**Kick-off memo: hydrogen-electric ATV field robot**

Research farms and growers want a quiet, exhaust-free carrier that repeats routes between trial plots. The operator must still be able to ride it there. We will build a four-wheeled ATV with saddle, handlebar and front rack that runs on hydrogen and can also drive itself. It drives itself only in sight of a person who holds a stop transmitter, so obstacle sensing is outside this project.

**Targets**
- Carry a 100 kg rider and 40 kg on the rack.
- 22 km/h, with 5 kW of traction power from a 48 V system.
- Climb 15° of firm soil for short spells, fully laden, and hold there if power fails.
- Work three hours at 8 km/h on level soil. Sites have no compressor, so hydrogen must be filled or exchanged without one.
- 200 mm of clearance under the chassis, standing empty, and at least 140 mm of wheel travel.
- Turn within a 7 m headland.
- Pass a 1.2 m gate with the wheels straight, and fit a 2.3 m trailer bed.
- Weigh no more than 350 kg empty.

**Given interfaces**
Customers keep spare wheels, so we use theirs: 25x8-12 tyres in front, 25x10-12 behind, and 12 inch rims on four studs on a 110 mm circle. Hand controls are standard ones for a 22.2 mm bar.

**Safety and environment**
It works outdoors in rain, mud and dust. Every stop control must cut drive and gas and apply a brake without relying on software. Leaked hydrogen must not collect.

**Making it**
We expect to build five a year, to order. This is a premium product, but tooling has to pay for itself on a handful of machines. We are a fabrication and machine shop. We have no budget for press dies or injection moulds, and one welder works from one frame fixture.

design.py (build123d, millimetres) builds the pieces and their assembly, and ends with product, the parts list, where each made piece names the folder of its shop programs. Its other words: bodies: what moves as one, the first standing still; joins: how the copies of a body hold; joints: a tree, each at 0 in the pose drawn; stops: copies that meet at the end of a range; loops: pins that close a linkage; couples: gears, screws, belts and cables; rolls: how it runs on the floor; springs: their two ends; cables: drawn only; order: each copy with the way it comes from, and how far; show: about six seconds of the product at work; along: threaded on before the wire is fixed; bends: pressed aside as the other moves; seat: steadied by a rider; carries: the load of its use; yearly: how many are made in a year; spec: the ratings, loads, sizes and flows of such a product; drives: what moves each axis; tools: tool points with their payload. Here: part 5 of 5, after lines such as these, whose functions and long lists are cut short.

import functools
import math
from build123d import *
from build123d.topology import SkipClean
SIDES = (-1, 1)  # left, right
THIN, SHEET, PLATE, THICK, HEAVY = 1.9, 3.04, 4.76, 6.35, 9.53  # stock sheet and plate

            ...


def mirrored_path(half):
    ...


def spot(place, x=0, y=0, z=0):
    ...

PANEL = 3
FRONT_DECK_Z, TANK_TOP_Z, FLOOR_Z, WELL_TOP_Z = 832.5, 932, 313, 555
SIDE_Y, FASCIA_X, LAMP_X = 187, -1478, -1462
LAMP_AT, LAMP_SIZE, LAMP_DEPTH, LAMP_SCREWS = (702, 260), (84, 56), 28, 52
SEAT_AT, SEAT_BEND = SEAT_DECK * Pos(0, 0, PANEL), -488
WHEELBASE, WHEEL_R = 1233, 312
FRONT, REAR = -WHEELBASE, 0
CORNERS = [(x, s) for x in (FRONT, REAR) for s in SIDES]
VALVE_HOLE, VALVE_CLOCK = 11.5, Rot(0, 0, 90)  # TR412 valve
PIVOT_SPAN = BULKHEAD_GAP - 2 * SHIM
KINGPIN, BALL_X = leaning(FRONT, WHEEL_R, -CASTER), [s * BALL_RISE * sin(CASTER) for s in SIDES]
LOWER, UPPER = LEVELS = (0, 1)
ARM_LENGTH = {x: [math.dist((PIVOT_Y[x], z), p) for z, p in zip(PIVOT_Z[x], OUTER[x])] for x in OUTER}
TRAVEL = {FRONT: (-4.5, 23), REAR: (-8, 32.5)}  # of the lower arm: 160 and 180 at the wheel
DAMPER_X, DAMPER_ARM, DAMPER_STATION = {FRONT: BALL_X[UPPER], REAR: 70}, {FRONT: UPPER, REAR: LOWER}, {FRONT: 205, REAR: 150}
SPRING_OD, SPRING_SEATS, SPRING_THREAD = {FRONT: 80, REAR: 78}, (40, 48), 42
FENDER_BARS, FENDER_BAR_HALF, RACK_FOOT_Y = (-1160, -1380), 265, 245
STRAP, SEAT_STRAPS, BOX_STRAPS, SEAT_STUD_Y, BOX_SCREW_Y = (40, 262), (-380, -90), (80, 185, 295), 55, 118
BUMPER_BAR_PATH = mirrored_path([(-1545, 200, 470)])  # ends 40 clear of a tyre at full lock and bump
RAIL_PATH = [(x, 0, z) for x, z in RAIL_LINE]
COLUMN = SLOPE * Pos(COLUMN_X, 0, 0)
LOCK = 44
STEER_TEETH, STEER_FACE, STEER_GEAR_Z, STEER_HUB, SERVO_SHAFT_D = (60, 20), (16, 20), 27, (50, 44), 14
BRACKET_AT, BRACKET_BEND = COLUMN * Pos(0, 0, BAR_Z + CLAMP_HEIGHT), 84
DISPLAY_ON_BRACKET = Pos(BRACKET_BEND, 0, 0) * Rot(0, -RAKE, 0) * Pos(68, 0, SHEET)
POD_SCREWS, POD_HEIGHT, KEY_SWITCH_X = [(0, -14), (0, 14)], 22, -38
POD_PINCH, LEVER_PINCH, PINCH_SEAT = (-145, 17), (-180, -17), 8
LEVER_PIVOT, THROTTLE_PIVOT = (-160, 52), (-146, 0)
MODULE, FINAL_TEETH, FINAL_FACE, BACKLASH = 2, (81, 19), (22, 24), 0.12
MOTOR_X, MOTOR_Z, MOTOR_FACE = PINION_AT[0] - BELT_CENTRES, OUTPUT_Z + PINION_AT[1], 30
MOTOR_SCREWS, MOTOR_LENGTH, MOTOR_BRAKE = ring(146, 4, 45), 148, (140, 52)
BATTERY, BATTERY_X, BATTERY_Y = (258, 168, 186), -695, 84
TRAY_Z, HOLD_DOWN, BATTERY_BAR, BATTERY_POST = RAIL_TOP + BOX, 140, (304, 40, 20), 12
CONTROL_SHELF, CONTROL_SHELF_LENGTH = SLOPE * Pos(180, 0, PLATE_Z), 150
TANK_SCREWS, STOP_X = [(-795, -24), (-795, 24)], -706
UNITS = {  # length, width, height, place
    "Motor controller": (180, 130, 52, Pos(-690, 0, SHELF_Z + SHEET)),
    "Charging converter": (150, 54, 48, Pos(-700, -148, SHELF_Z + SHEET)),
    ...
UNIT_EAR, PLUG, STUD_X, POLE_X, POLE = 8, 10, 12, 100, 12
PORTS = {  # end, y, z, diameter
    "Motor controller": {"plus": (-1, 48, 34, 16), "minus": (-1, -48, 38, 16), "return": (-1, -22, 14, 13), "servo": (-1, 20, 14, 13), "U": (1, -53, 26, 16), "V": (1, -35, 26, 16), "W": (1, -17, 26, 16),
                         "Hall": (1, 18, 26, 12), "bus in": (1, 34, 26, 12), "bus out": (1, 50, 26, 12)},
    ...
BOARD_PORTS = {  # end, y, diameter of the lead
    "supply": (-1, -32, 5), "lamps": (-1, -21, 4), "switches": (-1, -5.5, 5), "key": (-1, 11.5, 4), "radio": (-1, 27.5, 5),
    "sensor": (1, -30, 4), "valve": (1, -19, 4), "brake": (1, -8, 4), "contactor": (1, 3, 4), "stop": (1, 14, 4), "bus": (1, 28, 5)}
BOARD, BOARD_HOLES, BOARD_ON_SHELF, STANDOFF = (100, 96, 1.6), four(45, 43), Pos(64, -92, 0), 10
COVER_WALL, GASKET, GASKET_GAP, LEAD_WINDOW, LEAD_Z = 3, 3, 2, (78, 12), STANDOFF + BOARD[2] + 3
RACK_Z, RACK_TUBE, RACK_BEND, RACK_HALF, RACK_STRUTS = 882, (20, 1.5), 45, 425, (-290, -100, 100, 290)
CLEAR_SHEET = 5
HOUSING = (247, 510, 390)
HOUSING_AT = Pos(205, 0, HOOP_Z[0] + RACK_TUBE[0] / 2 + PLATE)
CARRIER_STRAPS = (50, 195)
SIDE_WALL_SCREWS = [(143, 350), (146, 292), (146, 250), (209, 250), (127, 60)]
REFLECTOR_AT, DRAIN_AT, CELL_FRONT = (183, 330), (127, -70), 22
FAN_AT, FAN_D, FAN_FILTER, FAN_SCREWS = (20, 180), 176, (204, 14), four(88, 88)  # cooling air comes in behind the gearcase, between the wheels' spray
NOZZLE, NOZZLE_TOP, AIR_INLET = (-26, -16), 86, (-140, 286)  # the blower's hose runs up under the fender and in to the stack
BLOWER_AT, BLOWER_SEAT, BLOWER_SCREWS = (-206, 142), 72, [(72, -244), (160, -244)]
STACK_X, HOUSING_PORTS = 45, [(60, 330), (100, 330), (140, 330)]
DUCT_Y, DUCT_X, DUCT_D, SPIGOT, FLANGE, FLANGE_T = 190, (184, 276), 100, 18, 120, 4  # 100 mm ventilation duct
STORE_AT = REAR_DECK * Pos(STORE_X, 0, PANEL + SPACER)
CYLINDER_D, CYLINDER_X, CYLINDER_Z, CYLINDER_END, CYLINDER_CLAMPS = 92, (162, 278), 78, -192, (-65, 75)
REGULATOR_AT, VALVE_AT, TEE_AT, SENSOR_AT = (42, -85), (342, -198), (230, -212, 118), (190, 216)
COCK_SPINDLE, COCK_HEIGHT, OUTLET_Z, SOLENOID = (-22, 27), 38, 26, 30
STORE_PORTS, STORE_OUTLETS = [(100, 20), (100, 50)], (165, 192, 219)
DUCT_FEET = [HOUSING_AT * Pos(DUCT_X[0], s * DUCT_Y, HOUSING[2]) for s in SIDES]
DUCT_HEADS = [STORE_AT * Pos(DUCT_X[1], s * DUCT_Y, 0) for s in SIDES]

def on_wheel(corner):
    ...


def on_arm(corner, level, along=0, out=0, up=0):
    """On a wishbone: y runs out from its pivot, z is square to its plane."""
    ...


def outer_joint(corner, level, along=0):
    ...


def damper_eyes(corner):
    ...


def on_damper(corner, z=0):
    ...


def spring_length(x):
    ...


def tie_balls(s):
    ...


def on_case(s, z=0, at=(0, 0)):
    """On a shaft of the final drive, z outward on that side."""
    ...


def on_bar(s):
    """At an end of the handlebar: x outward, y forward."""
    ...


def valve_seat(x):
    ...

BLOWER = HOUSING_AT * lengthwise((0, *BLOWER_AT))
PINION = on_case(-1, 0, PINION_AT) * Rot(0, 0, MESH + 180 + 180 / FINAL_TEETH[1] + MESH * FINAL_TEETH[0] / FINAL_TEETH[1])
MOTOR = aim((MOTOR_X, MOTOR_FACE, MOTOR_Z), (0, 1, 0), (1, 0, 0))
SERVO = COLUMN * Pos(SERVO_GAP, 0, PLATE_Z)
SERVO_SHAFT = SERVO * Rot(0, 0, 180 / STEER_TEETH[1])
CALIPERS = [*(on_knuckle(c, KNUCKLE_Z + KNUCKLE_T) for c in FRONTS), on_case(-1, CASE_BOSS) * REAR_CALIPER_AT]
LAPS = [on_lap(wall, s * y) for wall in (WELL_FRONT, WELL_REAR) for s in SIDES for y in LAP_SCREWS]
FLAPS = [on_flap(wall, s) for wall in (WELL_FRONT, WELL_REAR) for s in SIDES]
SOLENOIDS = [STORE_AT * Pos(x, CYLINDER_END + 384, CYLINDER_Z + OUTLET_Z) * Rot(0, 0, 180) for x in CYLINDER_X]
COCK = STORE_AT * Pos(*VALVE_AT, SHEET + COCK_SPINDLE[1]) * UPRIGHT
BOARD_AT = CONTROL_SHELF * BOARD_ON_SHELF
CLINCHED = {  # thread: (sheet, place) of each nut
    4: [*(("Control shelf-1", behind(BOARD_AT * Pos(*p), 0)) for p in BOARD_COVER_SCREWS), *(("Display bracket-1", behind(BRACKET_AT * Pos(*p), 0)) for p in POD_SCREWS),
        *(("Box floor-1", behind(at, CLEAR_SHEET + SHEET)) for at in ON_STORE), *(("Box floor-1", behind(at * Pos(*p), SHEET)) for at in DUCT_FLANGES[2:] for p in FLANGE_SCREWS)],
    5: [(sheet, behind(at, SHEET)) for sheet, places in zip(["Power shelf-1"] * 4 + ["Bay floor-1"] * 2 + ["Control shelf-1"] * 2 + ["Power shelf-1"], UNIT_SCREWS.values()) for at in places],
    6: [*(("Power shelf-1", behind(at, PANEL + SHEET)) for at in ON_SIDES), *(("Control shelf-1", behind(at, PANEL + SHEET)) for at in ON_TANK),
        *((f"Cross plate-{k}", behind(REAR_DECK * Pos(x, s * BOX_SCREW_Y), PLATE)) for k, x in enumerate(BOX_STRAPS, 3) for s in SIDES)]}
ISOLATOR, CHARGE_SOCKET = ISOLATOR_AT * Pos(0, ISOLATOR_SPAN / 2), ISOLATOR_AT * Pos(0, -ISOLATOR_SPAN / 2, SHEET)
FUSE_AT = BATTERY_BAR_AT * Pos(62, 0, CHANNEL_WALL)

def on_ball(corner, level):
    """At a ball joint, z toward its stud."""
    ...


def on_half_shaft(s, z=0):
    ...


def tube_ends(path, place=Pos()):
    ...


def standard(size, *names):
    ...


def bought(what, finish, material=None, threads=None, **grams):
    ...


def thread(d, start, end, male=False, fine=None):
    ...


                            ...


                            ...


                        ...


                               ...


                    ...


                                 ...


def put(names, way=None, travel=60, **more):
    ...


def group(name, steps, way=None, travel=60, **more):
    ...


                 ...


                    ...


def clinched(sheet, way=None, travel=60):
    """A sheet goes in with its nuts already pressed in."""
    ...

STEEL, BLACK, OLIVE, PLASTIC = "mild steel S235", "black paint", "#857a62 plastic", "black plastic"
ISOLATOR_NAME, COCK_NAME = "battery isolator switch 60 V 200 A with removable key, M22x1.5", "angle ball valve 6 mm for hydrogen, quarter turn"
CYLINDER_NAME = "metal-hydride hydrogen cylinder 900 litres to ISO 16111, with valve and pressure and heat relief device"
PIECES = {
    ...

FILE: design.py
    **bought("LiFePO4 traction battery 25.6 V 60 Ah with protection board and thermistor, for two in series, 120 A continuous and 300 A for 10 s", "#9cc7bd plastic", Battery=13000),
    **bought("motor controller 48 V 300 A peak, CAN, with a fused bus outlet and a second minus terminal", "aluminium", Motor_controller=2200),
    **bought("DC converter 22-50 V to 57 V 1.2 kW with blocking diode and 30 A output fuse", "aluminium", Charging_converter=900),
    **bought("contactor 200 A, coil 12 V", PLASTIC, Contactor=430), **bought("fuse 150 A in its holder", PLASTIC, Main_fuse=120),
    **bought("precharger 48 V, 100 ohm: passes the coil's 12 V once the bus is charged", PLASTIC, Precharger=60),
    **bought("radio stop receiver 12 V, safety contacts 6 A, open without its hand transmitter's signal", "yellow plastic", Stop_receiver=130),
    **bought(ISOLATOR_NAME, PLASTIC, threads=[thread(22, (0, 0, 0), (0, 0, 18), True)], Isolator=210), **bought(ISOLATOR_NAME, "red plastic", Isolator_key=12),
    **bought("charge socket 60 V 20 A with fuse and cap, M22x1.5", PLASTIC, threads=[thread(22, (0, 0, 0), (0, 0, -33), True)], Charge_socket=40),
    **bought("split cable entry seal 78 x 12, pierced for its leads", "black rubber", "rubber EPDM", Front_lead_seal=8, Rear_lead_seal=8),
    **bought("electro-hydraulic brake actuator 12 V 120 W, CAN, self-locking for parking", "aluminium", Brake_actuator=2300),
    **bought("isolated DC converter 48 V to 12 V 240 W, fused", "aluminium", Auxiliary_converter=450),
    **bought("navigation computer 12 V 15 W with satellite receiver and gyro", "dark grey paint", Navigation_computer=480),
    **bought("handlebar grip 22", "black rubber", "rubber", Grip=60), **bought("handlebar switch unit 12 V 6 A: lights, direction, kill switch", PLASTIC, threads=pinch_thread(POD_PINCH), Switch_pod=160),
    **bought("thumb throttle 0-5 V with return spring", PLASTIC, threads=pinch_thread(POD_PINCH), Throttle_housing=150), **bought("thumb throttle 0-5 V with return spring", PLASTIC, Throttle_lever=20),
    **bought("brake master cylinder with lever", BLACK, threads=pinch_thread(LEVER_PINCH, -1), Left_master_cylinder=330),
    **bought("brake master cylinder with lever", BLACK, threads=pinch_thread(LEVER_PINCH), Right_master_cylinder=330), **bought("brake master cylinder with lever", "aluminium", Brake_lever=70),
    **bought("key switch off - ride - robot, 12 V 10 A, M16x1", "chrome", threads=[thread(16, (0, 0, 0), (0, 0, -18), True, 1)], Key_switch=35),
    **bought("panel nut M16x1", "brass", threads=[thread(16, (0, 0, 0), (0, 0, 3), fine=1)], Key_switch_nut=3), **bought("LCD module 20x4 with three keys, 12 V, CAN", "#33413a plastic", Display=80),
    **bought("service socket, M8x0.75", PLASTIC, threads=[thread(8, (0, 0, 0), (0, 0, -12), True, 0.75)], Service_socket=5),
    **bought("panel nut M8x0.75", "brass", threads=[thread(8, (0, 0, 0), (0, 0, 2.5), fine=0.75)], Socket_nut=1),
    **bought("emergency stop button 22 mm, 12 V 10 A", "red plastic", threads=[thread(22, (0, 0, 0), (0, 0, -42), True)], Stop_button=55),
    **bought("lock nut M22x1.5", PLASTIC, threads=[thread(22, (0, 0, 0), (0, 0, 6))], Stop_button_nut=4, Panel_nut=4),
    **bought("LED headlamp 12 V 10 W", "#dfe6ea plastic", threads=[thread(4, (0, s * LAMP_SCREWS, 0), (0, s * LAMP_SCREWS, -9)) for s in SIDES], Headlamp=280),
    **bought("air-cooled PEM fuel cell module 26 V 1.2 kW with fan, control and a start-up input for the battery", "#22262c paint", Fuel_cell=13000, threads=[
        *(thread(6, (x, s * SEAT_STUD_Y, CLEAR_SHEET), (x, s * SEAT_STUD_Y, CLEAR_SHEET + 14)) for x in CARRIER_STRAPS for s in SIDES),
        *(thread(5, (*p, BLOWER_SEAT), (*p, BLOWER_SEAT - 12)) for p in BLOWER_SCREWS), thread(20, (CELL_FRONT, *AIR_INLET), (CELL_FRONT + 14, *AIR_INLET), fine=1.5),
        *(thread(4, *((x, FAN_AT[0] + y, FAN_AT[1] + z) for x in (CLEAR_SHEET, CELL_FRONT))) for y, z in FAN_SCREWS),
        *(thread(6, (x, s * HOUSING[1] / 2, z), (x, s * (HOUSING[1] / 2 - 14), z)) for x, z in SIDE_WALL_SCREWS for s in SIDES)]),
    **bought("cathode air blower 24 V 60 W", BLACK, Blower_motor=1100), **bought("cathode air blower 24 V 60 W", "aluminium", Blower_head=500),
    **bought("air filter pad", "#e6dcb4 plastic", Air_filter=40), **bought("self-adhesive amber reflector", "#f0a020 plastic", Reflector=8),
    **bought("silicone hose elbow 20 x 3", "black rubber", "silicone", Air_hose=30), **bought("worm-drive hose clamp DIN 3017 20-32, 9 wide", "stainless steel", Hose_clamp=14),
    **bought("swivel hose elbow 20, M20x1.5", PLASTIC, threads=[thread(20, (0, 0, CELL_FRONT - 4), (0, 0, CELL_FRONT + 12), True, 1.5)], Air_elbow=25),
    **bought("louvred inlet filter 204 x 204 with G3 mat", PLASTIC, Fan_filter=220), **standard("ISO7380 M4x30", "Filter screw"),
    **bought("ribbed ventilation duct 100", "white plastic", "PVC", Duct=90),
    **bought(CYLINDER_NAME, "#1e8fdc paint", Hydrogen_cylinder=6800),
    **bought(CYLINDER_NAME, "brass", threads=[thread(10, (0, -OUTLET_Z, 12), (0, 10 - OUTLET_Z, 12), fine=1)], Cylinder_valve=180),
    **bought("lined pipe clamp 92, M8", "stainless steel", threads=[thread(8, (0, 0, SHEET - CYLINDER_Z), (0, 0, SHEET - CYLINDER_Z + 18))], Cylinder_clamp=140),
    **bought("hydrogen regulator with gauge, 1 bar relief valve and solenoid valve 12 V 6 W", "aluminium", threads=[thread(4, (0, s * 12, 0), (0, s * 12, 10)) for s in SIDES], Regulator=450),
    **bought(COCK_NAME, "blackened steel", threads=[thread(4, (0, s * 12, 0), (0, s * 12, 10)) for s in SIDES], Hand_valve=140), **bought(COCK_NAME, "red paint", Valve_lever=20),
    **bought("hydrogen solenoid valve 12 V 3 W, normally closed, M10x1", "brass", threads=[thread(10, (0, 0, 0), (0, 0, -8), True, 1)], Cylinder_solenoid=110),
    **bought("knurled thumb screw DIN 653 M4x10", "stainless steel", threads=[thread(4, (0, 0, 0), (0, 0, -10), True)], Box_screw=6),
    **bought("compression tee 6 mm", "brass", Gas_tee=40), **bought("hydrogen sensor 5 V, trips at 1 %", PLASTIC, Hydrogen_sensor=20),
}
for clip in ("Wheel circlip", "Column circlip", "Snap ring", "Duct"):
    PIECES[clip]["flexible"] = True

X, Y, Z = Vector(1, 0, 0), Vector(0, 1, 0), Vector(0, 0, 1)
UP_COLUMN, UP_STORE, UP_SEAT = axis(COLUMN), axis(STORE_AT), axis(SEAT_AT)
PANEL_WASHERS = every("Panel washer", 40)
NAMES = ["front left", "front right", "rear left", "rear right"]
bodies = {
    "frame": single("Lower rail"),
    "column": [*single("Column", "Column head", "Column bearing inner", "Column washer", "Column nut", "Pitman arm", "Steering gear", "Handlebar", "Display bracket", "Bar cover", "Key switch",
                       "Key switch nut", "Display case", "Display", "Switch pod", "Throttle housing", "Left master cylinder", "Right master cylinder"),
               *every("Cross bolt", 2), *every("Cross bolt nut", 2), *every("Tie rod stud", 2), *every("Tie stud nut", 2),
               *every("Bar riser", 2), *every("Bar clamp", 2), *every("Pinch screw", 4), *every("Clamp screw", 4), *every("Bar cover screw", 2), *every("Display screw", 4),
               *every("Service socket", 2), *every("Socket nut", 2), *every("Grip", 2), *(nut for nut, _ in nuts_in("Display bracket-1"))],
    "servo shaft": [*single("Servo shaft", "Steering pinion", "Servo washer", "Key"), "Servo screw-5"],
    "gas cock": single("Valve lever"), "throttle lever": single("Throttle lever"), "left lever": ["Brake lever-1"], "right lever": ["Brake lever-2"],
    "output": [*single("Output gear"), *every("Output bearing inner", 2), *every("Inner joint", 2), *every("Snap ring", 2)],
    "pinion": [*single("Pinion shaft", "Disc hub", "Rear brake disc", "Large pulley"), *batch("Disc screw", 3, 4), *every("Pinion bearing inner", 2), *every("Pinion washer", 2), *every("Pinion nut", 2)],
    "rotor": [*single("Motor rotor", "Small pulley", "Motor washer", "Motor key"), "Motor bolt-5"]}


def joint(name, kind, on, moves, at, about, **more):
    return {"name": name, "type": kind, "on": on, "moves": moves, "at": tuple(at), "axis": tuple(about), **more}


joints = [
    joint("steering", "hinge", "frame", "column", COLUMN.position, UP_COLUMN, range=[-LOCK, LOCK]),
    joint("servo shaft", "hinge", "frame", "servo shaft", SERVO.position, UP_COLUMN),
    joint("traction", "hinge", "frame", "output", on_case(1).position, -Y),
    joint("pinion", "hinge", "frame", "pinion", PINION.position, -Y),
    joint("rotor", "hinge", "frame", "rotor", MOTOR.position, -Y),
    joint("gas cock", "hinge", "frame", "gas cock", COCK.position, Y, range=[0, 90], holds_by=single("Hand valve", "Valve lever")),
    joint("throttle", "hinge", "column", "throttle lever", spot(on_bar(1), *THROTTLE_PIVOT, -22), axis(on_bar(1)), range=[0, 30], holds_by="hand"),  # this lever and the brake levers return by springs inside their units
    *(joint(f"{side} brake", "hinge", "column", f"{side} lever", spot(on_bar(s), *LEVER_PIVOT), -axis(on_bar(s)), range=[0, 15], holds_by="hand") for s, side in zip(SIDES, ("left", "right")))]
loops, springs, bends = [], [], []
stops = [{"joint": "steering", "at": s * LOCK, "between": single("Pitman arm", "Steering stop")} for s in SIDES]

# The frame is MIG-welded in a fixture, and the holes for pivots and gearcase are then drilled in line. Screws without a lock nut or lock washer get thread-locker.
FRONT_BULKHEADS, BOX_SIDES = single("Front bulkhead", "Steering bulkhead"), single("Box side", "Box valve side")
joins = [
    *(j for k in range(1, 7) for j in joined("weld", f"Cross member-{k}", *every("Lower rail", 2))),
    *(j for k in (1, 2) for j in [
        *joined("weld", f"Outrigger-{k}", *every("Lower rail", 2), "Battery tray-1"),
        *(w for rail in ("Lower rail", "Upper rail") for w in joined("weld", f"{rail}-{k}", f"Front post-{k + 2}", *(f"{n} post-{k}" for n in ("Front", "Bay", "Middle", "Rear", "Tail")))),
        *joined("weld", f"Brace-{k}", f"Lower rail-{k}", f"Front post-{k + 2}"), *joined("weld", f"Brace-{k + 2}", f"Lower rail-{k}", f"Rear post-{k}"),
        *joined("weld", FRONT_BULKHEADS[k - 1], *batch("Front post", k, 2)), *joined("weld", f"Rear bulkhead-{k}", *every(("Rear post", "Tail post")[k - 1], 2)),
        *joined("weld", f"Upper rail-{k}", *single("Front tower", "Steering plate", "Control shelf", "Button stand"), *every("Fender bar", 2), *every("Cross plate", 5)),
        *joined("weld", f"Tail post-{k}", "Rear tower-1", *every("Tail plate", 2)), *joined("weld", f"Front post-{k}", *batch("Fascia stay", k, 2)),
        *joined("weld", "Power shelf-1", f"Bay post-{k}", f"Middle post-{k}"), ["Bay floor-1", f"Cross member-{k + 1}", "weld"], ["Motor plate-1", f"Cross member-{k + 3}", "weld"],
        *joined("weld", f"Motor gusset-{k}", "Motor plate-1", f"Cross member-{k + 3}"),
        ["Front tower-1", f"Clevis-{k}", "weld"], ["Rear tower-1", f"Clevis-{k + 2}", "weld"], ["Column seat-1", FRONT_BULKHEADS[k - 1], "weld"],
        *joined("weld", f"Rack cross tube-{k}", *every("Rack hoop", 2), *every("Rack strut", 4), *batch("Rack foot", k, 2)),
        *joined("weld", f"Carrier hoop-{k}", *every("Carrier plate", 2), *every("Guard bar", 2), *copies("Cross plate", 6, 7)),
        *joined("press", ("Left gearcase-1", "Right gearcase-1")[k - 1], *(f"{n}-{k}" for n in ("Output bearing outer", "Pinion bearing outer", "Output seal", "Pinion seal"))),
        ["Output gear-1", f"Output bearing inner-{k}", "press"], ["Pinion shaft-1", f"Pinion bearing inner-{k}", "press"], ["Right gearcase-1", f"Case dowel-{k}", "press"],
        ["Bumper bar-1", f"Frame plug-{k}", "press"], *joined("press", f"Upper rail-{k}", *batch("Frame plug", k + 1, 2)), *joined("press", f"Guard bar-{k}", *batch("Guard plug", k, 2)),
        [f"Lower rail-{k}", f"Rail plug-{k}", "press"], *joined("press", f"Outrigger-{k}", *batch("Outrigger plug", k, 2)),
        ["Column-1", f"Cross bolt-{k}", "press"], ["Battery tray-1", f"Battery post-{k}", "weld"], ["Handlebar-1", f"Grip-{k}", "press"], [f"Housing side-{k}", f"Reflector-{k}", "glue"],
        *joined("press", f"Duct-{k}", *copies("Duct flange", k, k + 2)), *joined("clamp", f"Duct-{k}", *copies("Duct clamp", k, k + 2)),
        *(j for n, end in ((k, "Front"), (k + 2, "Rear")) for j in joined("press", f"Flap rivet-{n}", f"{end} fender-1", ("Left footwell-1", "Right footwell-1")[k - 1])),
        *joined("clamp", f"Hydrogen cylinder-{k}", *batch("Cylinder clamp", k, 2)),
        *joined("glue", BOX_SIDES[k - 1], *single("Box front", "Box back", "Box top"))]),
    [*every("Rack hoop", 2), "weld"], ["Motor plate-1", "Rear bulkhead-1", "weld"], ["Column seat-1", "Steering stop-1", "weld"], *joined("weld", *single("Bumper hoop", "Cross member", "Bumper bar")),
    ["Control shelf-1", "Button stand-1", "weld"], ["Middle post-2", "Isolator plate-1", "weld"],
    ["Steering plate-1", "Column bush-1", "press"], ["Column seat-1", "Column bearing outer-1", "press"], ["Column seat-1", "Column circlip-1", "snap"], ["Column-1", "Column bearing inner-1", "press"],
    *joined("clamp", *single("Handlebar", "Switch pod", "Throttle housing", "Left master cylinder", "Right master cylinder"), *every("Bar riser", 2), *every("Bar clamp", 2)),
    *joined("weld", "Column head-1", "Column-1", *every("Bar riser", 2)),
    ["Display case-1", "Display-1", "glue"],
    *([sheet, f"Clinch nut M{d}-{k}", "press"] for d, nuts in CLINCHED.items() for k, (sheet, _) in enumerate(nuts, 1)),
    *joined("glue", *single("Battery bar", "Battery pad", "Auxiliary fuse")), *joined("glue", "Battery tray-1", *every("Tray pad", 4)), ["Control shelf-1", "Cover gasket-1", "glue"],  # all are self-adhesive
    *joined("press", *single("Board cover", "Front lead seal", "Rear lead seal")),
    *joined("press", "Control shelf-1", *every("Standoff", 4)), *joined("press", "Seat pan-1", *every("Seat stud", 4)), ["Seat pan-1", "Saddle-1", "glue"],
    *joined("glue", *single("Box top", "Box front", "Box back")), ["Box back-1", "Hydrogen sensor-1", "glue"], *joined("snap", "Box floor-1", *every("Grommet", 2)),  # solvent cement
    *joined("press", *single("Air hose", "Blower head", "Air elbow")), *joined("clamp", "Air hose-1", *every("Hose clamp", 2)),
    *joined("glue", *single("Housing front", "Housing floor", "Housing top")), *joined("glue", *single("Housing back", "Housing floor", "Housing top", "Air filter"))]

order = [
    put("Lower rail-1"), put(every("Cross member", 6), Z), put("Lower rail-2", Y), put(every("Outrigger", 2), Z), put("Battery tray-1", Z), *clinched("Bay floor-1", Z), put(every("Battery post", 2), Z),
    put([*every("Front post", 4), *(f"{n} post-{k}" for n in ("Bay", "Middle", "Rear", "Tail") for k in (1, 2))], Z), put(every("Brace", 4), Z, 550),
    put([*FRONT_BULKHEADS, *every("Rear bulkhead", 2)], Z, 560), put(single("Column seat", "Motor plate", "Rear tower"), Z, 550),
    put("Steering stop-1", UP_COLUMN), put(every("Motor gusset", 2), Z), put("Isolator plate-1", Y), *clinched("Power shelf-1", Z, 550), put(every("Upper rail", 2), Z, 200),

    put([*single("Front tower", "Steering plate"), *every("Fender bar", 2), *every("Cross plate", 2)], Z, 200),
    *(step for sheet in ("Control shelf-1", *copies("Cross plate", 3, 4, 5)) for step in clinched(sheet, Z, 200)), put("Button stand-1", Z), put(every("Clevis", 4), -Z),
    put(every("Fascia stay", 4), -X), put(every("Tail plate", 2), X), put("Bumper hoop-1", -X, 150), put("Bumper bar-1", -X),
    *(put(f"Frame plug-{k}", axis(end), 20) for k, end in enumerate([*tube_ends(BUMPER_BAR_PATH), *tube_ends(RAIL_PATH) * 2], 1)),
    put(every("Rail plug", 2), -X, 20), *(put(copies("Outrigger plug", k, k + 2), Y * s, 20) for k, s in enumerate(SIDES, 1)),
    put([*every("Standoff", 4), "Cover gasket-1"], UP_COLUMN, 15), put(every("Tray pad", 4), Z, 25),
    *(put(f"{name}-{k}", Y * s, 450) for name in ("Battery", "Battery stop") for k, s in enumerate(SIDES, 1)), *(put(batch("Battery stop screw", k, 2), Z, 40) for k in (1, 2)),
    *group("battery bar", [put("Battery bar-1"), put("Battery pad-1", -Z), put("Auxiliary fuse-1", Z)], path=[Z * 8, X * 330, Y * -300]), *(put(screw, Z, 36) for screw in every("Battery screw", 2)),
    *group("final drive", [
        put("Right gearcase-1"), put(every("Case dowel", 2), -Y),
        *(put([f"{n} bearing outer-2", f"{n} bearing inner-2"], -Y) for n in ("Output", "Pinion")), put("Output gear-1", -Y, 80), put("Pinion shaft-1", -Y, 140),
        *group("left case", [put("Left gearcase-1"), *(put(single(f"{n} bearing outer", f"{n} bearing inner"), Y) for n in ("Output", "Pinion"))], -Y, 90),
        put([*every("Case screw", 6), *every("Sealing washer", 3)], -Y), put([*every("Oil plug", 2), "Breather-1"], -Y), put(every("Caliper spacer", 2), -Y),
        *(put([f"Output seal-{k}", f"Pinion seal-{k}"], Y * s) for k, s in enumerate(SIDES, 1)),
        *group("rear brake", [put("Disc hub-1"), put("Rear brake disc-1", Y), put(batch("Disc screw", 3, 4), Y)], -Y), put("Caliper-3", Z), put(every("Rear caliper screw", 2), Y, 90),
        put("Large pulley-1", Y), *(put(f"{n}-{k}", Y * s, 30) for n in ("Pinion washer", "Pinion nut") for k, s in enumerate(SIDES, 1))], -Z, 330),
    put(batch("Mounting screw", 1, 4), -X, 25), put(batch("Mounting screw", 2, 4), X, 25), put(batch("Case shim", 1, 4), -Y, 20), put(batch("Case shim", 2, 4), Y, 20),
    put(single("Motor", "Motor rotor", "Motor brake"), -Y, 200), put(every("Lock washer", 4), Y, 25), put(every("Motor bolt", 4), Y, 25), put("Motor key-1", X, 15), put("Small pulley-1", Y), put("Motor washer-1", Y), put("Motor bolt-5", Y),
    put("Belt-1", in_place="wound"), put(every("Guard spacer", 2), Y, 10), put("Belt guard-1", path=[Z * 80, Y * 300]), put(every("Guard screw", 2), Y, 46),
    put(single("Column bearing outer", "Column bearing inner"), UP_COLUMN, 30), put("Column circlip-1", UP_COLUMN, 20), put("Column bush-1", UP_COLUMN, 30),
    put(single("Steering servo", "Servo shaft"), path=[UP_COLUMN * -65, X * 25 - Z * 50, Y * -300]), put(every("Servo screw", 4), UP_COLUMN, 20), put("Steering gear-1", UP_COLUMN),
    put("Key-1", Plane(SERVO_SHAFT).x_dir, 12), put("Steering pinion-1", UP_COLUMN, 30), put("Servo washer-1", UP_COLUMN, 20), put("Servo screw-5", UP_COLUMN, 25),
    put("Gear guard-1", UP_COLUMN, 45), put(every("Gear guard screw", 2), UP_COLUMN, 20),
    *group("pitman arm", [put("Pitman arm-1"), *(put([f"Tie rod stud-{k}", f"Tie rod end-{k}"], UP_COLUMN, 36) for k in (1, 2)), put(every("Tie stud nut", 2), -UP_COLUMN, 20)],
           path=[UP_COLUMN * 25, Z * 30 - X * 25, Z * 120]),
    *group("column", [put("Column-1"), put("Column head-1", UP_COLUMN), put(every("Bar riser", 2), UP_COLUMN)], UP_COLUMN, 560),
    put(every("Cross bolt", 2), -Y, 62), put(every("Cross bolt nut", 2), Y, 18), put("Column washer-1", -UP_COLUMN, 25), put("Column nut-1", -UP_COLUMN, 25)]
drive_on, wheels_on = [], []

for k, (corner, name) in enumerate(zip(CORNERS, NAMES), 1):
    x, s = corner
    front, n, out = x == FRONT, 2 - k % 2, Y * s
    end, hand = ("Front" if front else "Rear"), ("Left" if s < 0 else "Right")
    knuckle, hub, rim, tyre, gusset, clevis = f"{hand} {'knuckle' if front else 'upright'}-1", f"Hub-{k}", f"{end} wheel-{n}", f"{end} tyre-{n}", f"{end} gusset-{n}", f"Clevis-{k + 4}"
    bearing = [f"Wheel bearing outer-{k}", f"Wheel bearing inner-{k}"]
    damper, rubber = [f"{end} damper body-{n}", f"{end} damper rod-{n}"], f"{end} bump rubber-{n}"
    spring_nuts = [f"{end} spring nut-{n}", f"Spring lock nut-{k}"]
    arms, carrier, wheel = [f"{name} lower arm", f"{name} upper arm"], f"{name} knuckle", f"{name} wheel"
    bodies[carrier] = [knuckle, bearing[0], f"Wheel circlip-{k}"]
    bodies[wheel] = [hub, bearing[1], f"Hub washer-{k}", f"Hub nut-{k}", f"Hub cap-{k}", rim, tyre, f"Tyre valve-{k}", *batch("Wheel stud", k, 4), *batch("Wheel nut", k, 4)]
    bodies[f"{name} damper"], bodies[f"{name} damper rod"] = [damper[0], f"{end} spring-{n}", *spring_nuts], [damper[1], rubber]
    bends.append([rubber, damper[0]])
    joins += [[knuckle, bearing[0], "press"], [knuckle, f"Wheel circlip-{k}", "snap"], *joined("press", hub, bearing[1], f"Hub cap-{k}"),
              *joined("press", rim, tyre, f"Tyre valve-{k}")]  # air holds the tyre's beads on the rim, and the valve snaps in

    wishbones, pivot_bolts = [], [put(batch("Pivot shim", k, 4), path=[out * 40, Z * 45]), *(put(batch("Pivot bolt", k, 4)[e > 0::2], path=[X * e * 22, Z * 60][:1 + (front and e < 0)]) for e in SIDES)]
    for level in LEVELS:
        a = 2 * k - 1 + level
        tube, bushes, up = f"Pivot tube-{a}", batch("Pivot bush", a, 2), axis(on_arm(corner, level))
        legs = batch(f"Front {('lower', 'upper')[level]} leg", n, 2) if front else batch("Rear leg", a - 4, 2)
        tips = [f"Wishbone end-{a}"] if front else batch("Wishbone eye", a - 4, 2)
        along = Plane(on_arm(corner, level)).y_dir
        steps = [put(tube), put(legs, along), put(tips, along)]
        bodies[arms[level]] = [tube, *bushes, *legs, *tips]
        joins += [*joined("weld", tube, *legs), *([leg, tip, "weld"] for leg, tip in zip(legs, tips * 2)), *joined("press", tube, *bushes)]
        if level == DAMPER_ARM[x]:
            bodies[arms[level]] += [gusset, clevis, f"Damper bolt-{2 * k}", f"Damper nut-{2 * k}"]
            joins += joined("weld", gusset, *legs, clevis)
            steps += [put(gusset, up), put(clevis, up)]
        steps += [put(bushes[0], -X, 20), put(bushes[1], X, 20), put(f"Pivot pin-{a}", X, PIVOT_SPAN + 5)]
        if front:
            bodies[arms[level]].append(f"Ball joint cup-{a}")
            bodies[carrier] += [f"Ball joint stud-{a}", f"Ball joint nut-{a}"]
            joins.append([tips[0], f"Ball joint cup-{a}", "press"])
            steps.append(put([f"Ball joint cup-{a}", f"Ball joint stud-{a}"], axis(on_ball(corner, level)), 40))
        else:
            which = ("Lower", "Upper")[level]
            bodies[arms[level]] += [f"{which} pin-{n}", *batch("Upright bolt", a - 4, 2)]
            bodies[carrier] += batch("Pivot bush", a + 4, 2)
            joins += joined("press", knuckle, *batch("Pivot bush", a + 4, 2))
        wishbones += group(arms[level], steps, axis(KINGPIN) * SIDES[level] if front else out)

    steps = [put(knuckle), put(bearing, out), put(f"Wheel circlip-{k}", out, 20)]
    hub_steps = [put(hub), put(batch("Wheel stud", k, 4), -out, 30)]
    top, foot = damper_eyes(corner)
    about = X * s
    joints += [
        joint(f"{name} suspension", "hinge", "frame", arms[LOWER], on_arm(corner, LOWER).position, about, range=list(TRAVEL[x])),
        joint(arms[UPPER], "hinge", "frame", arms[UPPER], on_arm(corner, UPPER).position, about),
        joint(carrier, "ball" if front else "hinge", arms[LOWER], carrier, outer_joint(corner, LOWER, BALL_X[LOWER] * front), axis(KINGPIN) if front else about),
        joint(wheel, "hinge", carrier, wheel, on_wheel(corner).position, -Y),
        joint(f"{name} damper", "hinge", "frame", f"{name} damper", top, about),
        joint(f"{name} stroke", "slide", f"{name} damper", f"{name} damper rod", foot, (top - foot).normalized())]
    loops += [{"between": [arms[UPPER], carrier], "at": outer_joint(corner, UPPER, BALL_X[UPPER] * front), "axis": about, **({"type": "ball"} if front else {})},
              {"between": [f"{name} damper rod", arms[DAMPER_ARM[x]]], "at": foot, "axis": about}]
    stops += [{"joint": f"{name} suspension", "at": at, "between": damper} for at in TRAVEL[x]]
    springs.append({"copy": f"{end} spring-{n}", "from": [f"{name} damper", on_damper(corner, SPRING_SEATS[0]).position],
                    "to": [f"{name} damper rod", on_damper(corner, SPRING_SEATS[0] + spring_length(x)).position]})
    if front:
        inner, outer = tie_balls(s)
        along, rod = (outer - inner).normalized(), f"{name} tie rod"
        bodies[carrier] += [f"Caliper-{n}", *batch("Front caliper screw", n, 2), f"Tie rod stud-{n + 2}", f"Tie stud nut-{n + 2}"]
        bodies[wheel] += [f"Front stub-{n}", f"Front brake disc-{n}", *batch("Disc screw", n, 4)]
        bodies[rod] = [f"Tie rod-{n}", *copies("Tie rod end", n, n + 2), *copies("Tie rod nut", n, n + 2)]
        joints.append(joint(rod, "ball", "column", rod, inner, along))
        loops.append({"between": [rod, carrier], "at": outer, "axis": Z, "type": "ball"})
        steps += [*group(f"{name} hub", [*hub_steps, put(f"Front brake disc-{n}", -out), put(batch("Disc screw", n, 4), -out)], out), put(f"Front stub-{n}", -out, 140),
                  put(f"Hub washer-{k}", out, 30), put(f"Hub nut-{k}", out, 30), put(f"Caliper-{n}", -X), put(batch("Front caliper screw", n, 2), -out, 70)]
        steps += [put(batch("Ball joint nut", n, 2), -out, 45), *wishbones,  # each nut waits in its window, and is run on as the stud comes through
                  put([f"Tie rod end-{n + 2}", f"Tie rod stud-{n + 2}"], -axis(KINGPIN), 36), put(f"Tie stud nut-{n + 2}", axis(KINGPIN), 20),
                  *group(rod, [put(f"Tie rod-{n}"), put(f"Tie rod nut-{n}", -along, 40), put(f"Tie rod nut-{n + 2}", along, 40)], -along, 300)]
        order += [*group(carrier, steps, along, 400), *pivot_bolts]  # the tie rod is screwed in, and toe is set by turns of the outer end
    else:
        shaft, cages = f"{name} half shaft", [f"{name} inner cage", f"{name} outer cage"]
        inner, outer = (on_half_shaft(s, e * ARM_LENGTH[REAR][LOWER] / 2) for e in SIDES)
        bodies.update({shaft: [f"Half shaft-{n}"], cages[0]: [f"Joint cage-{2 * n - 1}"], cages[1]: [f"Joint cage-{2 * n}"]})
        bodies[wheel].append(f"Outer joint-{n}")
        joints += [joint(cages[0], "hinge", "output", cages[0], inner.position, X), joint(shaft, "hinge", cages[0], shaft, inner.position, Plane(inner).y_dir),
                   joint(cages[1], "hinge", shaft, cages[1], outer.position, Plane(outer).y_dir)]
        loops += [{"between": [cages[1], wheel], "at": spot(outer, e * 27.5), "axis": X} for e in SIDES]
        bushes = batch("Pivot bush", n + 4, 4)
        steps += [put(bushes[0::2], -X, 20), put(bushes[1::2], X, 20), put([f"Lower pin-{n}", f"Upper pin-{n}"], -X, 100), *group(f"{name} hub", hub_steps, out)]
        order += [*wishbones, *pivot_bolts]
        drive_on += [put([f"Inner joint-{n}", f"Snap ring-{n}", f"Half shaft-{n}", *batch("Joint cage", n, 2), f"Outer joint-{n}"], path=[out * 50, axis(inner) * 450 - X * 20]), *group(carrier, steps, out, 160),
                     *(put(batch("Upright bolt", n, 4)[e > 0::2], X * e, 50) for e in SIDES), put(f"Hub washer-{k}", out, 30), put(f"Hub nut-{k}", out, 30)]
    strut = [put([*damper, rubber]), put(f"{end} spring-{n}", (top - foot).normalized(), 350), *(put(nut, (top - foot).normalized(), 70) for nut in spring_nuts)]
    order += [*group(f"{name} damper", strut, path=[out * 45, X * (-130 if front else 130)]), put(batch("Damper bolt", k, 2), X, 55), *(put(nut, path=[X * -17, *way]) for nut, way in zip(batch("Damper nut", k, 2), ((Z * -5, out * 30), (out * 60, Z * 30))))]
    wheels_on += [*group(wheel, [put(rim), put(f"Tyre valve-{k}", -axis(on_wheel(corner) * VALVE_CLOCK * valve_seat(x)), 40), put(tyre, in_place="opened")], out, 240),  # the tyre is levered over the flange
                  put([*batch("Wheel nut", k, 4), f"Hub cap-{k}"], out, 30)]

BAR_OUT = [Plane(on_bar(s)).x_dir for s in SIDES]
UNIT_WAYS = {"Motor controller": [Z * 20, X * 330], "Charging converter": [Z * 52, Y * -200], "Brake actuator": [Z * 160, Y * -300], "Precharger": [Z * 35, X * 60, Y * 70, Z * 100]}
order += [
    *drive_on, put("Skid plate-1", -Z), put(every("Skid screw", 8), -Z, 20),
    *(step for k, (name, (*_, at)) in enumerate(UNITS.items(), 1) for lift in [200 if at.position.Z < TRAY_Z else 58]
      for step in (put(f"{name}-1", path=UNIT_WAYS.get(name, [axis(at) * lift])), *(put(screw, axis(at), lift) for screw in batch("Unit screw", k, 2)))),
    put("Control board-1", UP_COLUMN, 20), put(every("Board screw", 4), UP_COLUMN, 10),
    *group("board cover", [put("Board cover-1"), *(put(f"{end} lead seal-1", Plane(BOARD_AT).x_dir * e, 10) for end, e in zip(("Front", "Rear"), SIDES))], UP_COLUMN, 20), put(every("Board cover screw", 4), UP_COLUMN, 40),
    put("Isolator-1", -Y, 50), put("Charge socket-1", Y, 40), put("Panel nut-1", Y, 20), put("Panel nut-2", -Y, 40), put("Isolator key-1", Y, 30),
    *group("fascia", [put("Fascia-1"), put(every("Headlamp", 2), X), put(every("Lamp screw", 4), -X, 20)], Z, 320), put(PANEL_WASHERS[10:14], -X, 20), put(every("Fascia screw", 4), -X, 20),
    put("Rear fender-1", Z, 450), put("Left side panel-1", -Y), put("Right side panel-1", Y),
    put(PANEL_WASHERS[4:6], -Y, 20), put(PANEL_WASHERS[6:8], Y, 20), put(batch("Side screw", 1, 2), -Y, 20), put(batch("Side screw", 2, 2), Y, 20),
    put("Front fender-1", Z, 450), put("Left footwell-1", -Y, 330), put("Right footwell-1", Y, 330), put(every("Foot peg", 2) + PANEL_WASHERS[:4], Z, 30), put(every("Floor screw", 8), Z, 40),
    *(put(batch(name, k + skip, 4), axis(LAPS[4 * k - 1]) * way, 24) for k in (1, 2) for name, skip, way in (("Panel washer", 6, 1), ("Fender screw", 0, 1), ("Panel washer", 8, -1), ("Fender nut", 0, -1))),
    *(put(f"Flap rivet-{k}", axis(at), 22) for k, at in enumerate(FLAPS, 1)),
    *group("rack", [put("Rack cross tube-1"), put(every("Rack strut", 4), -X), put("Rack cross tube-2", -X), put(every("Rack foot", 4), -Z), put("Rack hoop-1", -Y, 170), put("Rack hoop-2", Y, 170)], Z), put(every("Rack screw", 4), -Z, 45),
    put("Tank cover-1", Z, 300), put("Stop button-1", Z), put("Stop button nut-1", path=[Z * -120, X * 200, Z * 200]), put(PANEL_WASHERS[8:10], Z, 20), put(every("Cover screw", 2), Z, 20),
    *group("handlebar", [
        put("Handlebar-1"), *(put(names, BAR_OUT[0], 260) for names in (single("Left master cylinder", "Brake lever"), "Switch pod-1", "Grip-1")),
        *(put(names, BAR_OUT[1], 260) for names in (["Right master cylinder-1", "Brake lever-2"], single("Throttle housing", "Throttle lever"), "Grip-2")),
        *(put(f"Pinch screw-{k}", axis(on_bar(s)) * up, 45) for k, (s, up) in enumerate(((-1, 1), (1, 1), (-1, -1), (1, 1)), 1))], UP_COLUMN),
    put(every("Bar clamp", 2), UP_COLUMN, 20), *group("display", [
        put("Display case-1"), put("Display-1", -Z), put(every("Service socket", 2), -Y, 20), put(every("Socket nut", 2), Y, 14), *clinched("Display bracket-1", -Z), put(every("Display screw", 4), -Z, 15)], UP_COLUMN),
    put(every("Clamp screw", 4), UP_COLUMN), *group("bar cover", [put("Bar cover-1"), put("Key switch-1", UP_COLUMN, 30), put("Key switch nut-1", -UP_COLUMN, 30)], UP_COLUMN), put(every("Bar cover screw", 2), UP_COLUMN, 35),
    *group("seat", [put("Seat pan-1"), put(every("Seat stud", 4), UP_SEAT, 25), put("Saddle-1", UP_SEAT, 160)], UP_SEAT, 200), *(put(nut, path=[UP_SEAT * -drop, X * 700]) for nut, drop in zip(every("Seat nut", 4), (85, 85, 35, 35))),
    *group("power module", [
        put("Carrier plate-1"), put(every("Carrier hoop", 2), X), put("Carrier plate-2", -X), put(copies("Cross plate", 6, 7), Z, 30), put(every("Guard bar", 2), -X, 340),
        *group("fuel cell", [
            put("Housing floor-1"), put(single("Housing front", "Housing back"), Z), put("Housing top-1", Z), put("Air filter-1", X, 20),
            put("Fuel cell-1", -Y, 520), put("Air elbow-1", -X, 36),
            *group("blower", [put(single("Blower motor", "Blower head")), *group("air hose", [put("Air hose-1"), put("Hose clamp-1", -Z, 15), put("Hose clamp-2", Y, 15)], Z, 20)], -Y, 140),
            put(every("Blower screw", 2), Z, 15)], -X, 320),
        put(every("Fuel cell screw", 4), -Z, 30), put(every("Duct flange", 2), Z), put(every("Flange bolt", 8), Z, 30),
        *(step for k, s in enumerate(SIDES, 1) for step in (
            put(batch("Flange nut", k, 4), path=[Z * -9, Y * s * 160]), put(f"Housing side-{k}", path=[Y * s * 5 - X * 4, X * -91, Y * s * 40]),
            put(PANEL_WASHERS[9 + 5 * k:14 + 5 * k], Y * s, 30), put([*batch("Housing screw", k, 5), f"Reflector-{k}"], Y * s, 30))),
        put("Fan filter-1", -X, 36), put(every("Filter screw", 4), -X, 32), put(every("Guard plug", 4), -X, 20)], X, 260),
    *(put(names, path=[X * 22, Y * 11, Z * -60]) for k in (2, 1) for names in (batch("Lock washer", k + 1, 4), batch("Carrier bolt", k, 4))), put(every("Box spacer", 6), UP_STORE, 20),
    *(step for k in (1, 2) for step in group(f"duct {k}", [put(f"Duct-{k}"), put(f"Duct clamp-{k}", -Z, 15), put(f"Duct clamp-{k + 2}", UP_STORE, 15)], Z, 25)),
    *group("cylinder box", [
        *clinched("Box floor-1"), put(every("Grommet", 2), UP_STORE, 15), put(["Regulator-1", *every("Cylinder clamp", 4)], UP_STORE), put(single("Hand valve", "Valve lever"), UP_STORE),
        put([*every("Cylinder screw", 4), *every("Valve screw", 4), *copies("Duct flange", 3, 4)], -UP_STORE, 25), put(every("Flange screw", 8), -UP_STORE, 30)], UP_STORE),
    put(every("Box bolt", 6), UP_STORE, 38), *(put([f"Hydrogen cylinder-{k}", f"Cylinder valve-{k}"], Y, 450) for k in (1, 2)), put(every("Cylinder solenoid", 2), UP_STORE, 15), put("Gas tee-1", -Y),
    *group("hood", [put("Box top-1"), put(single("Box front", "Box back"), -UP_STORE), put(BOX_SIDES, -UP_STORE, 240), put("Hydrogen sensor-1", -Plane(STORE_AT).x_dir, 30)], UP_STORE, 160),
    *(put(batch("Box screw", k, 2), Plane(STORE_AT).x_dir * e, 12) for k, e in enumerate(SIDES, 1)),
    *wheels_on]


def cable(d, finish, *corners, bend=3.3):
    """A lead or hose through corners: a point on the frame, or (body, point). Bends have so many diameters' radius, where there is room."""
    on = [c[0] if isinstance(c, tuple) and isinstance(c[0], str) else "frame" for c in corners]
    points = [Vector(c if body == "frame" else c[1]) for c, body in zip(corners, on)]
    legs = [b - a for a, b in zip(points, points[1:])]
    ways = [leg.normalized() for leg in legs]
    wanted = [0, *(bend * d * tan(a.get_angle(b) / 2) for a, b in zip(ways, ways[1:])), 0]
    room = [min(1, (leg.length - 1) / (a + b + 1e-9)) for leg, a, b in zip(legs, wanted, wanted[1:])]
    through = [[on[0], points[0], ways[0]]]
    for k in range(1, len(legs)):
        reach = wanted[k] * min(room[k - 1:k + 1])
        through += [[on[k], points[k] - ways[k - 1] * reach, ways[k - 1]], [on[k], points[k] + ways[k] * reach, ways[k]]][:1 + (reach > 0.5)]
    return {"d": d, "finish": finish, "through": [*through, [on[-1], points[-1], ways[-1]]]}


def out_of(unit, port, lead=24):
    end, y, z, _ = PORTS[unit][port]
    return via(UNITS[unit][3], *((end * (UNITS[unit][0] / 2 + PLUG + k), y, z) for k in (0, lead)))


def into(unit, port, lead=24): return out_of(unit, port, lead)[::-1]
def via(place, *points, on=None): return [(on, spot(place, *p)) if on else spot(place, *p) for p in points]
def from_board(port, lead): return via(BOARD_AT, *((BOARD_PORTS[port][0] * (BOARD[0] / 2 + k), BOARD_PORTS[port][1], LEAD_Z) for k in (0, 22 + lead)))
def from_stud(unit, end, rise): return via(UNITS[unit][3], *((end * STUD_X, 0, UNITS[unit][2] + k) for k in (0, rise)))
def from_pole(s, end, *points): return via(Pos(BATTERY_X + end * POLE_X, s * BATTERY_Y, TRAY_Z + THIN + BATTERY[2] + POLE), *points)


def front_brake_hose(s):
    knuckle, port = f"{NAMES[s > 0]} knuckle", out_of("Brake actuator", ("left", "right")[s > 0], 32)
    return cable(5, RUBBER, *port, (port[1].X, s * 45, 535), (-1300, s * 45, 535), (-1310, s * 200, 550),
                 *((knuckle, p) for p in ((-1315, s * 280, 470), (-1315, s * 310, WHEEL_R), spot(CALIPERS[s > 0], -82, 0, -16))))


RUBBER, LIVE, PHASE, GAS = "black rubber", "red rubber", "orange rubber", "white plastic"
UPWARD = (0, 0, 0), (0, 0, 32)
# Leads and hoses are tied to the frame every 200 mm; ties, lugs and terminal boots are not drawn
# Rails
#   51 V, 110 A (300 A peak in the phases): two 25.6 V batteries in series > isolator > main fuse > contactor > motor controller, on 25 mm2 leads; the return goes from the controller to the left battery
#   26 V, 46 A: fuel cell > charging converter (2 x 10 mm2), which feeds 21 A to the main fuse, on the batteries' side of the contactor (4 mm2): an open contactor parts the drives from both sources
#   58 V, 20 A: mains charger > charge socket > isolator (4 mm2); with the isolator off nothing drains the batteries
#   51 V, 2 A: auxiliary fuse > fuel cell's start-up input, and back to the left battery: it runs control, blower and fan until the stack gives power, and again while it shuts down
#   12 V, 20 A: isolator > auxiliary fuse > auxiliary converter > control board (6.5 A) and brake actuator; 5 V, 0.1 A: made on the control board
# Loads and inputs
#   traction motor: motor controller, three 25 mm2 phases; its Hall sensors and thermistor: a 7-core lead to the controller
#   steering servo with its encoder, torque sensor and clutch: own driver, 51 V 10 A and CAN in one lead from the controller's bus. With the key at "ride" it only assists; without power it lets the column go
#   stop chain: key, kill switch, stop button and radio stop receiver, in series on the control board; it feeds the contactor's coil, the motor brake's coil and the three hydrogen valves
#   motor brake: board output "brake", 12 V 2 A. Its springs brake with 340 N m at the wheels whenever the chain opens or a supply fails
#   contactor: board output "contactor" > precharger, which first fills the controller's bus through its two leads to the contactor's studs
#   service brakes: both master cylinders pass through the actuator (12 V 10 A, CAN from the servo) to the three calipers
#   headlamps, hydrogen sensor, hydrogen valves (12 V 1 A, one lead looped from the regulator's plug to both cylinders'): control board; throttle, display: navigation computer; cooling fan, air blower: the fuel cell's own control, which sheds its load on a stop
cables = [
    cable(9, RUBBER, *from_pole(-1, 1, *UPWARD), *from_pole(1, -1, *UPWARD)[::-1]),
    cable(9, LIVE, *from_pole(1, 1, *UPWARD), *via(ISOLATOR, (STUD_X, 110, -93), (STUD_X, 0, -93), (STUD_X, 0, -57))),
    cable(9, LIVE, *via(ISOLATOR, (-STUD_X, 0, -57), (-STUD_X, 0, -93), (-STUD_X, 88, -93), (-STUD_X, 88, 33)), (-572, 148, 520), (-572, 148, 645), *from_stud("Main fuse", 1, 54)[::-1]),
    cable(9, LIVE, *from_stud("Main fuse", -1, 58), *from_stud("Contactor", 1, 34)[::-1]),
    cable(9, LIVE, *from_stud("Contactor", -1, 32), (-823, 148, 647), *into("Motor controller", "plus", 33)),
    cable(9, RUBBER, *from_pole(-1, -1, *UPWARD), (-823, -148, 540), (-823, -148, 604), *into("Motor controller", "minus", 33)),
    *(cable(d, finish, *out_of("Motor controller", port, 70), *((MOTOR_X - x, y, MOTOR_Z + 110) for x in (80, 20)), bend=12)
      for d, finish, port, y in ((9, PHASE, "U", -42), (9, PHASE, "V", -29), (9, PHASE, "W", -16), (5, RUBBER, "Hall", 0))),
    cable(13, PHASE, spot(HOUSING_AT, STACK_X, *HOUSING_PORTS[0]), (-200, 60, 628), (-420, -132, 610), *into("Charging converter", "in", 110), bend=8),
    cable(5, LIVE, *out_of("Charging converter", "plus", 20), (-595, -155, 624), (-595, 110, 624), *via(UNITS["Main fuse"][3], (-STUD_X, -38, 25), (-STUD_X, -6.5, 25))),
    cable(5, RUBBER, *out_of("Charging converter", "minus", 31), *into("Motor controller", "return", 26)),
    cable(5, LIVE, *via(CHARGE_SOCKET, (-6, 0, -33), (-6, 0, -56)), *via(ISOLATOR, (-STUD_X, -25, -53), (-STUD_X, -6.5, -53))),
    cable(5, RUBBER, *via(CHARGE_SOCKET, (6, 0, -33), (6, 0, -176), (6, 137, -176)), *from_pole(-1, -1, (70, 26, -5), (30, 0, -5), (10, 0, -5))),
    *(cable(3, LIVE, *from_stud("Precharger", e, 20), *via(UNITS["Contactor"][3], (e * STUD_X, -26, 48), (e * STUD_X, -6.5, 48))) for e in SIDES),
    cable(4, RUBBER, *via(UNITS["Precharger"][3], (-14, 13, 11), (-14, 30, 11)), *via(UNITS["Contactor"][3], (44, 0, 22), (24, 0, 22))),
    cable(4, LIVE, *via(ISOLATOR, (-STUD_X, 6.5, -53), (-STUD_X, 40, -53), (40, 90, -60)), *via(FUSE_AT, (14, 36, 22), (14, 8, 22))),
    cable(4, LIVE, *via(FUSE_AT, (-14, 8, 22), (-14, 40, 22)), (-890, 50, 505), *into("Auxiliary converter", "plus")),
    cable(4, RUBBER, *from_pole(-1, -1, (0, 10, -5), (0, 50, -5)), (-890, -36, 505), *into("Auxiliary converter", "minus")),
    cable(5, RUBBER, *out_of("Auxiliary converter", "brake", 32), *into("Brake actuator", "supply", 20)),
    cable(5, RUBBER, *from_board("supply", 20), spot(CONTROL_SHELF, -28, -124, -60), (-915, -60, 560), (-1058, 62, 440), *into("Auxiliary converter", "board")),
    cable(7, RUBBER, *out_of("Motor controller", "servo", 80), *via(SERVO, (100, 6, -142), (44, 6, -142))),
    cable(4, RUBBER, *via(SERVO, (44, -7, -150), (66, -7, -150)), (-960, -60, 480), *via(UNITS["Brake actuator"][3], (-25, 0, 140), (-25, 0, 96))),
    cable(4, RUBBER, *from_board("lamps", 16), *via(CONTROL_SHELF, (-50, -124, LEAD_Z), (-50, -124, -50)), (-1000, -60, 690), *((LAMP_X + x, -y, 690) for x, y in ((48, 50), (48, LAMP_AT[1] - 20), (LAMP_DEPTH, LAMP_AT[1] - 20)))),
    cable(4, RUBBER, *mirrored_path([(LAMP_X + x, LAMP_AT[1] - 20, 706) for x in (LAMP_DEPTH, 46)])),
    cable(5, RUBBER, *from_board("bus", 34), *into("Navigation computer", "board", 48)),
    cable(5, RUBBER, *from_board("radio", 18), *into("Stop receiver", "board", 32)),
    cable(4, RUBBER, *from_board("stop", 18), (-735, -50, 730), (-690, -20, 770), (STOP_X, 0, 850), (STOP_X, 0, TANK_TOP_Z + PANEL - 42)),
    cable(4, RUBBER, *from_board("contactor", 12), *via(CONTROL_SHELF, (185, -89, 24), (185, 124, 24)), *via(UNITS["Precharger"][3], (8, 42, 70), (8, 42, 11), (8, 13, 11))),
    cable(4, RUBBER, *from_board("brake", 10), (-705, -126, 680), (-600, -135, 645), *via(MOTOR, *((0, -MOTOR_BRAKE[0] / 2 - k, -MOTOR_LENGTH - 32) for k in (110, 8)))),
    cable(5, RUBBER, *out_of("Navigation computer", "bus", 40), (-712, 50, 690), (-565, 34, 650), *into("Motor controller", "bus in")),
    cable(5, RUBBER, *out_of("Motor controller", "bus out", 90), (182, 40, 595), *via(HOUSING_AT, (-23, *HOUSING_PORTS[2]), (STACK_X, *HOUSING_PORTS[2]))),
    *(cable(4, finish, *start, (-455 - y, 45 + y, 580), (182 - y, 40 + y, 588), *via(HOUSING_AT * Pos(0, y, -5), (-23 - y, *HOUSING_PORTS[2]), (STACK_X, *HOUSING_PORTS[2])))
      for finish, y, start in ((LIVE, 2.5, via(FUSE_AT, (-14, -8, 22), (-14, -36, 22), (113, -36, 22))), (RUBBER, -2.5, from_pole(-1, -1, (7, 7, -5), (44, 44, -5), (285, 44, -5))))),
    cable(4, RUBBER, *via(HOUSING_AT, *((150, BLOWER_AT[0], z) for z in (BLOWER_AT[1] + 34, 215)))),
    cable(4, RUBBER, *from_board("valve", 10), (-690, -140, 690), (-620, -70, 690), (-400, -70, 690), *via(STORE_AT, (-40, -70, -66), (100, 17, -66), (100, 17, 19), (42, 17, 19), (42, -23, 19))),
    cable(4, RUBBER, *from_board("sensor", 10), (-688, -148, 690), (-617, -76, 690), (-400, -76, 690), *via(STORE_AT, (-40, -76, -74), (100, 23, -78), (100, 23, 40), (60, 130, 40), (60, 130, 224), (320, 130, 224), (353, 130, SENSOR_AT[1]), (353, SENSOR_AT[0] - 20, SENSOR_AT[1]))),
    cable(4, RUBBER, *via(STORE_AT, (36, -23, 19), (36, 192, 19), (36, 192, 121)), spot(SOLENOIDS[0], 42, 0, 17)),
    cable(4, RUBBER, *via(SOLENOIDS[0], (30, -12, 17), (30, -32, 17)), *via(SOLENOIDS[1], (30, -32, 17), (30, -12, 17))),
    # Handlebar: each lead hangs in a loop that takes up the steering
    cable(5, RUBBER, *from_board("switches", 12), spot(COLUMN, 75, -90, 40), *via(COLUMN, (10, -72, 150), (-20, -130, 250), on="column"), *via(on_bar(-1), (-145, 0, 70), (-145, 0, 26), on="column"), bend=6),
    cable(4, RUBBER, *from_board("key", 12), spot(COLUMN, 95, -72, 40), *via(COLUMN, (10, -50, 120), (-38, 0, 150), on="column"), *via(BRACKET_AT, (KEY_SWITCH_X, 0, SHEET + POD_HEIGHT - 18), on="column"), bend=6),
    cable(4, RUBBER, *out_of("Navigation computer", "throttle"), spot(COLUMN, 75, 80, 40), *via(COLUMN, (10, 72, 150), (-20, 130, 250), on="column"), *via(on_bar(1), (-160, 12, -70), (-157, 12, -28), on="column"), bend=6),
    cable(4, RUBBER, *out_of("Navigation computer", "display", 40), *via(COLUMN, (70, 45, 150), (75, 68, 225), on="column"), *via(BRACKET_AT * DISPLAY_ON_BRACKET, (-64, 70, 27), (-60, 0, 27), (-25, 0, 27), on="column")),
    *(cable(6, RUBBER, *via(UNITS["Brake actuator"][3], (-55, s * 34, 48), (-55, s * 34, 130)), (-1040, s * 70, 560), (-1070, s * 70, 790), spot(COLUMN, -45, s * 66, 90),
            *via(COLUMN, (-105, s * 50, 230), on="column"), *via(on_bar(s), (-330, 48, 0), (-232, 48, 0), on="column"), bend=10) for s in SIDES),
    *(front_brake_hose(s) for s in SIDES),
    cable(5, RUBBER, *out_of("Brake actuator", "rear"), (-879, -50, 524), (-560, -50, 524), (-500, -74, 540), (-450, -74, 585), (-130, -70, 585), (-95, -52, 552), (-55, -52, 552)),
    # Hydrogen: cylinders > their solenoid valves > tee > hand valve > regulator > fuel cell. The tee hangs in its three tubes, which have no word among the joins
    *(cable(6, GAS, *via(STORE_AT, (x, 192, CYLINDER_Z + OUTLET_Z + SOLENOID), (x, 192, 180), (x + s * 14, -60, 150), (x + s * 26, -215, 205), (x + s * 26, TEE_AT[1], TEE_AT[2]), (TEE_AT[0] + s * 20, *TEE_AT[1:])), bend=7) for s, x in zip(SIDES, CYLINDER_X)),
    cable(6, GAS, *via(STORE_AT, (*TEE_AT[:2], TEE_AT[2] + 20), (*TEE_AT[:2], 218), (*VALVE_AT, 218), (*VALVE_AT, SHEET + COCK_HEIGHT)), bend=8),
    cable(6, GAS, *via(STORE_AT, (VALVE_AT[0], VALVE_AT[1] + 22, 22), (VALVE_AT[0], -25, 22), (110, -25, 13), (90, REGULATOR_AT[1], 13), (REGULATOR_AT[0] + 18, REGULATOR_AT[1], 13))),
    cable(6, GAS, *via(STORE_AT, (*REGULATOR_AT, SHEET + 66), (*REGULATOR_AT, 200), (*STORE_PORTS[1], 200), (*STORE_PORTS[1], -75)), (168, 100, 730),
          *via(HOUSING_AT, (-37, *HOUSING_PORTS[1]), (-2, *HOUSING_PORTS[1]), (STACK_X, *HOUSING_PORTS[1])), bend=11),
]
product = {
    "name": "Hydrogen-electric ATV field robot",
    "yearly": 5,
    "pieces": PIECES,
    "bodies": bodies,
    "joins": joins,
    "joints": joints,
    "loops": loops,
    "stops": stops,
    "springs": springs,
    "bends": bends,
    "couples": [
        {"follows": "servo shaft", "drive": "steering", "ratio": -STEER_TEETH[0] / STEER_TEETH[1], "between": single("Steering pinion", "Steering gear")},
        {"follows": "pinion", "drive": "traction", "ratio": -FINAL_TEETH[0] / FINAL_TEETH[1], "between": single("Pinion shaft", "Output gear")},
        {"follows": "rotor", "drive": "pinion", "between": single("Small pulley", "Large pulley"), "belt": "Belt-1"}],
    "drives": [
        {"joint": "traction", "by": single("Motor", "Motor rotor"), "rated": 240, "peak": 555, "speed": 1125, "brake": True},  # 23.9 N m, 55 at its peak, through 10.66:1 at 95 %: 22 km/h
        {"joint": "steering", "by": single("Steering servo", "Servo shaft"), "rated": 60, "peak": 120, "speed": 60}],  # 1.27 N m through 20:1 and 3:1
    "rolls": {"along": [-1, 0, 0], "wheels": [[f"{name} wheel", f"{name.split()[0].title()} tyre-{k % 2 + 1}"] for k, name in enumerate(NAMES)], "driven_by": "rear left wheel"},  # both rear wheels drive, with no differential
    "tools": [{"on": "Rack cross tube-1", "at": [sum(FENDER_BARS) / 2, 0, RACK_Z + RACK_TUBE[0] / 2], "payload_kg": 40}],
    "carries": [{"on": ["Saddle-1"], "newtons": 1000}, {"on": every("Rack cross tube", 2), "newtons": 400}],
    "seat": "Saddle-1",
    "cables": cables,
    "order": order,
    "show": [{"move": {"traction": turned_by, "steering": steered, **{f"{name} suspension": lift for name, lift in zip(NAMES, lifts)}}, "seconds": seconds}
             for turned_by, steered, lifts, seconds in ((150, 0, (1, 1, 1, 1), 1.2), (210, 40, (1, 1, 1, 1), 1), (300, -40, (1, 1, 1, 1), 1.4), (360, 0, (20, 1, 1, 22), 1),
                                                        (420, 0, (1, 20, 22, 1), 0.8), (480, 0, (0, 0, 0, 0), 0.8))],
    "spec": {"grams": 270000, "size": [2050, 1075, 1100], "volts": 48, "watts": 5000,
             "flows": [*({"of": "air", "bar": 0.001, "in": spot(foot, z=FLANGE_T), "out": spot(head, z=-FLANGE_T), "bore": 60} for foot, head in zip(DUCT_FEET, DUCT_HEADS)),
                       {"of": "air", "bar": 0.1, "in": spot(BLOWER, z=225), "out": spot(HOUSING_AT, *DRAIN_AT, 2 * CLEAR_SHEET), "bore": 12}]},
}
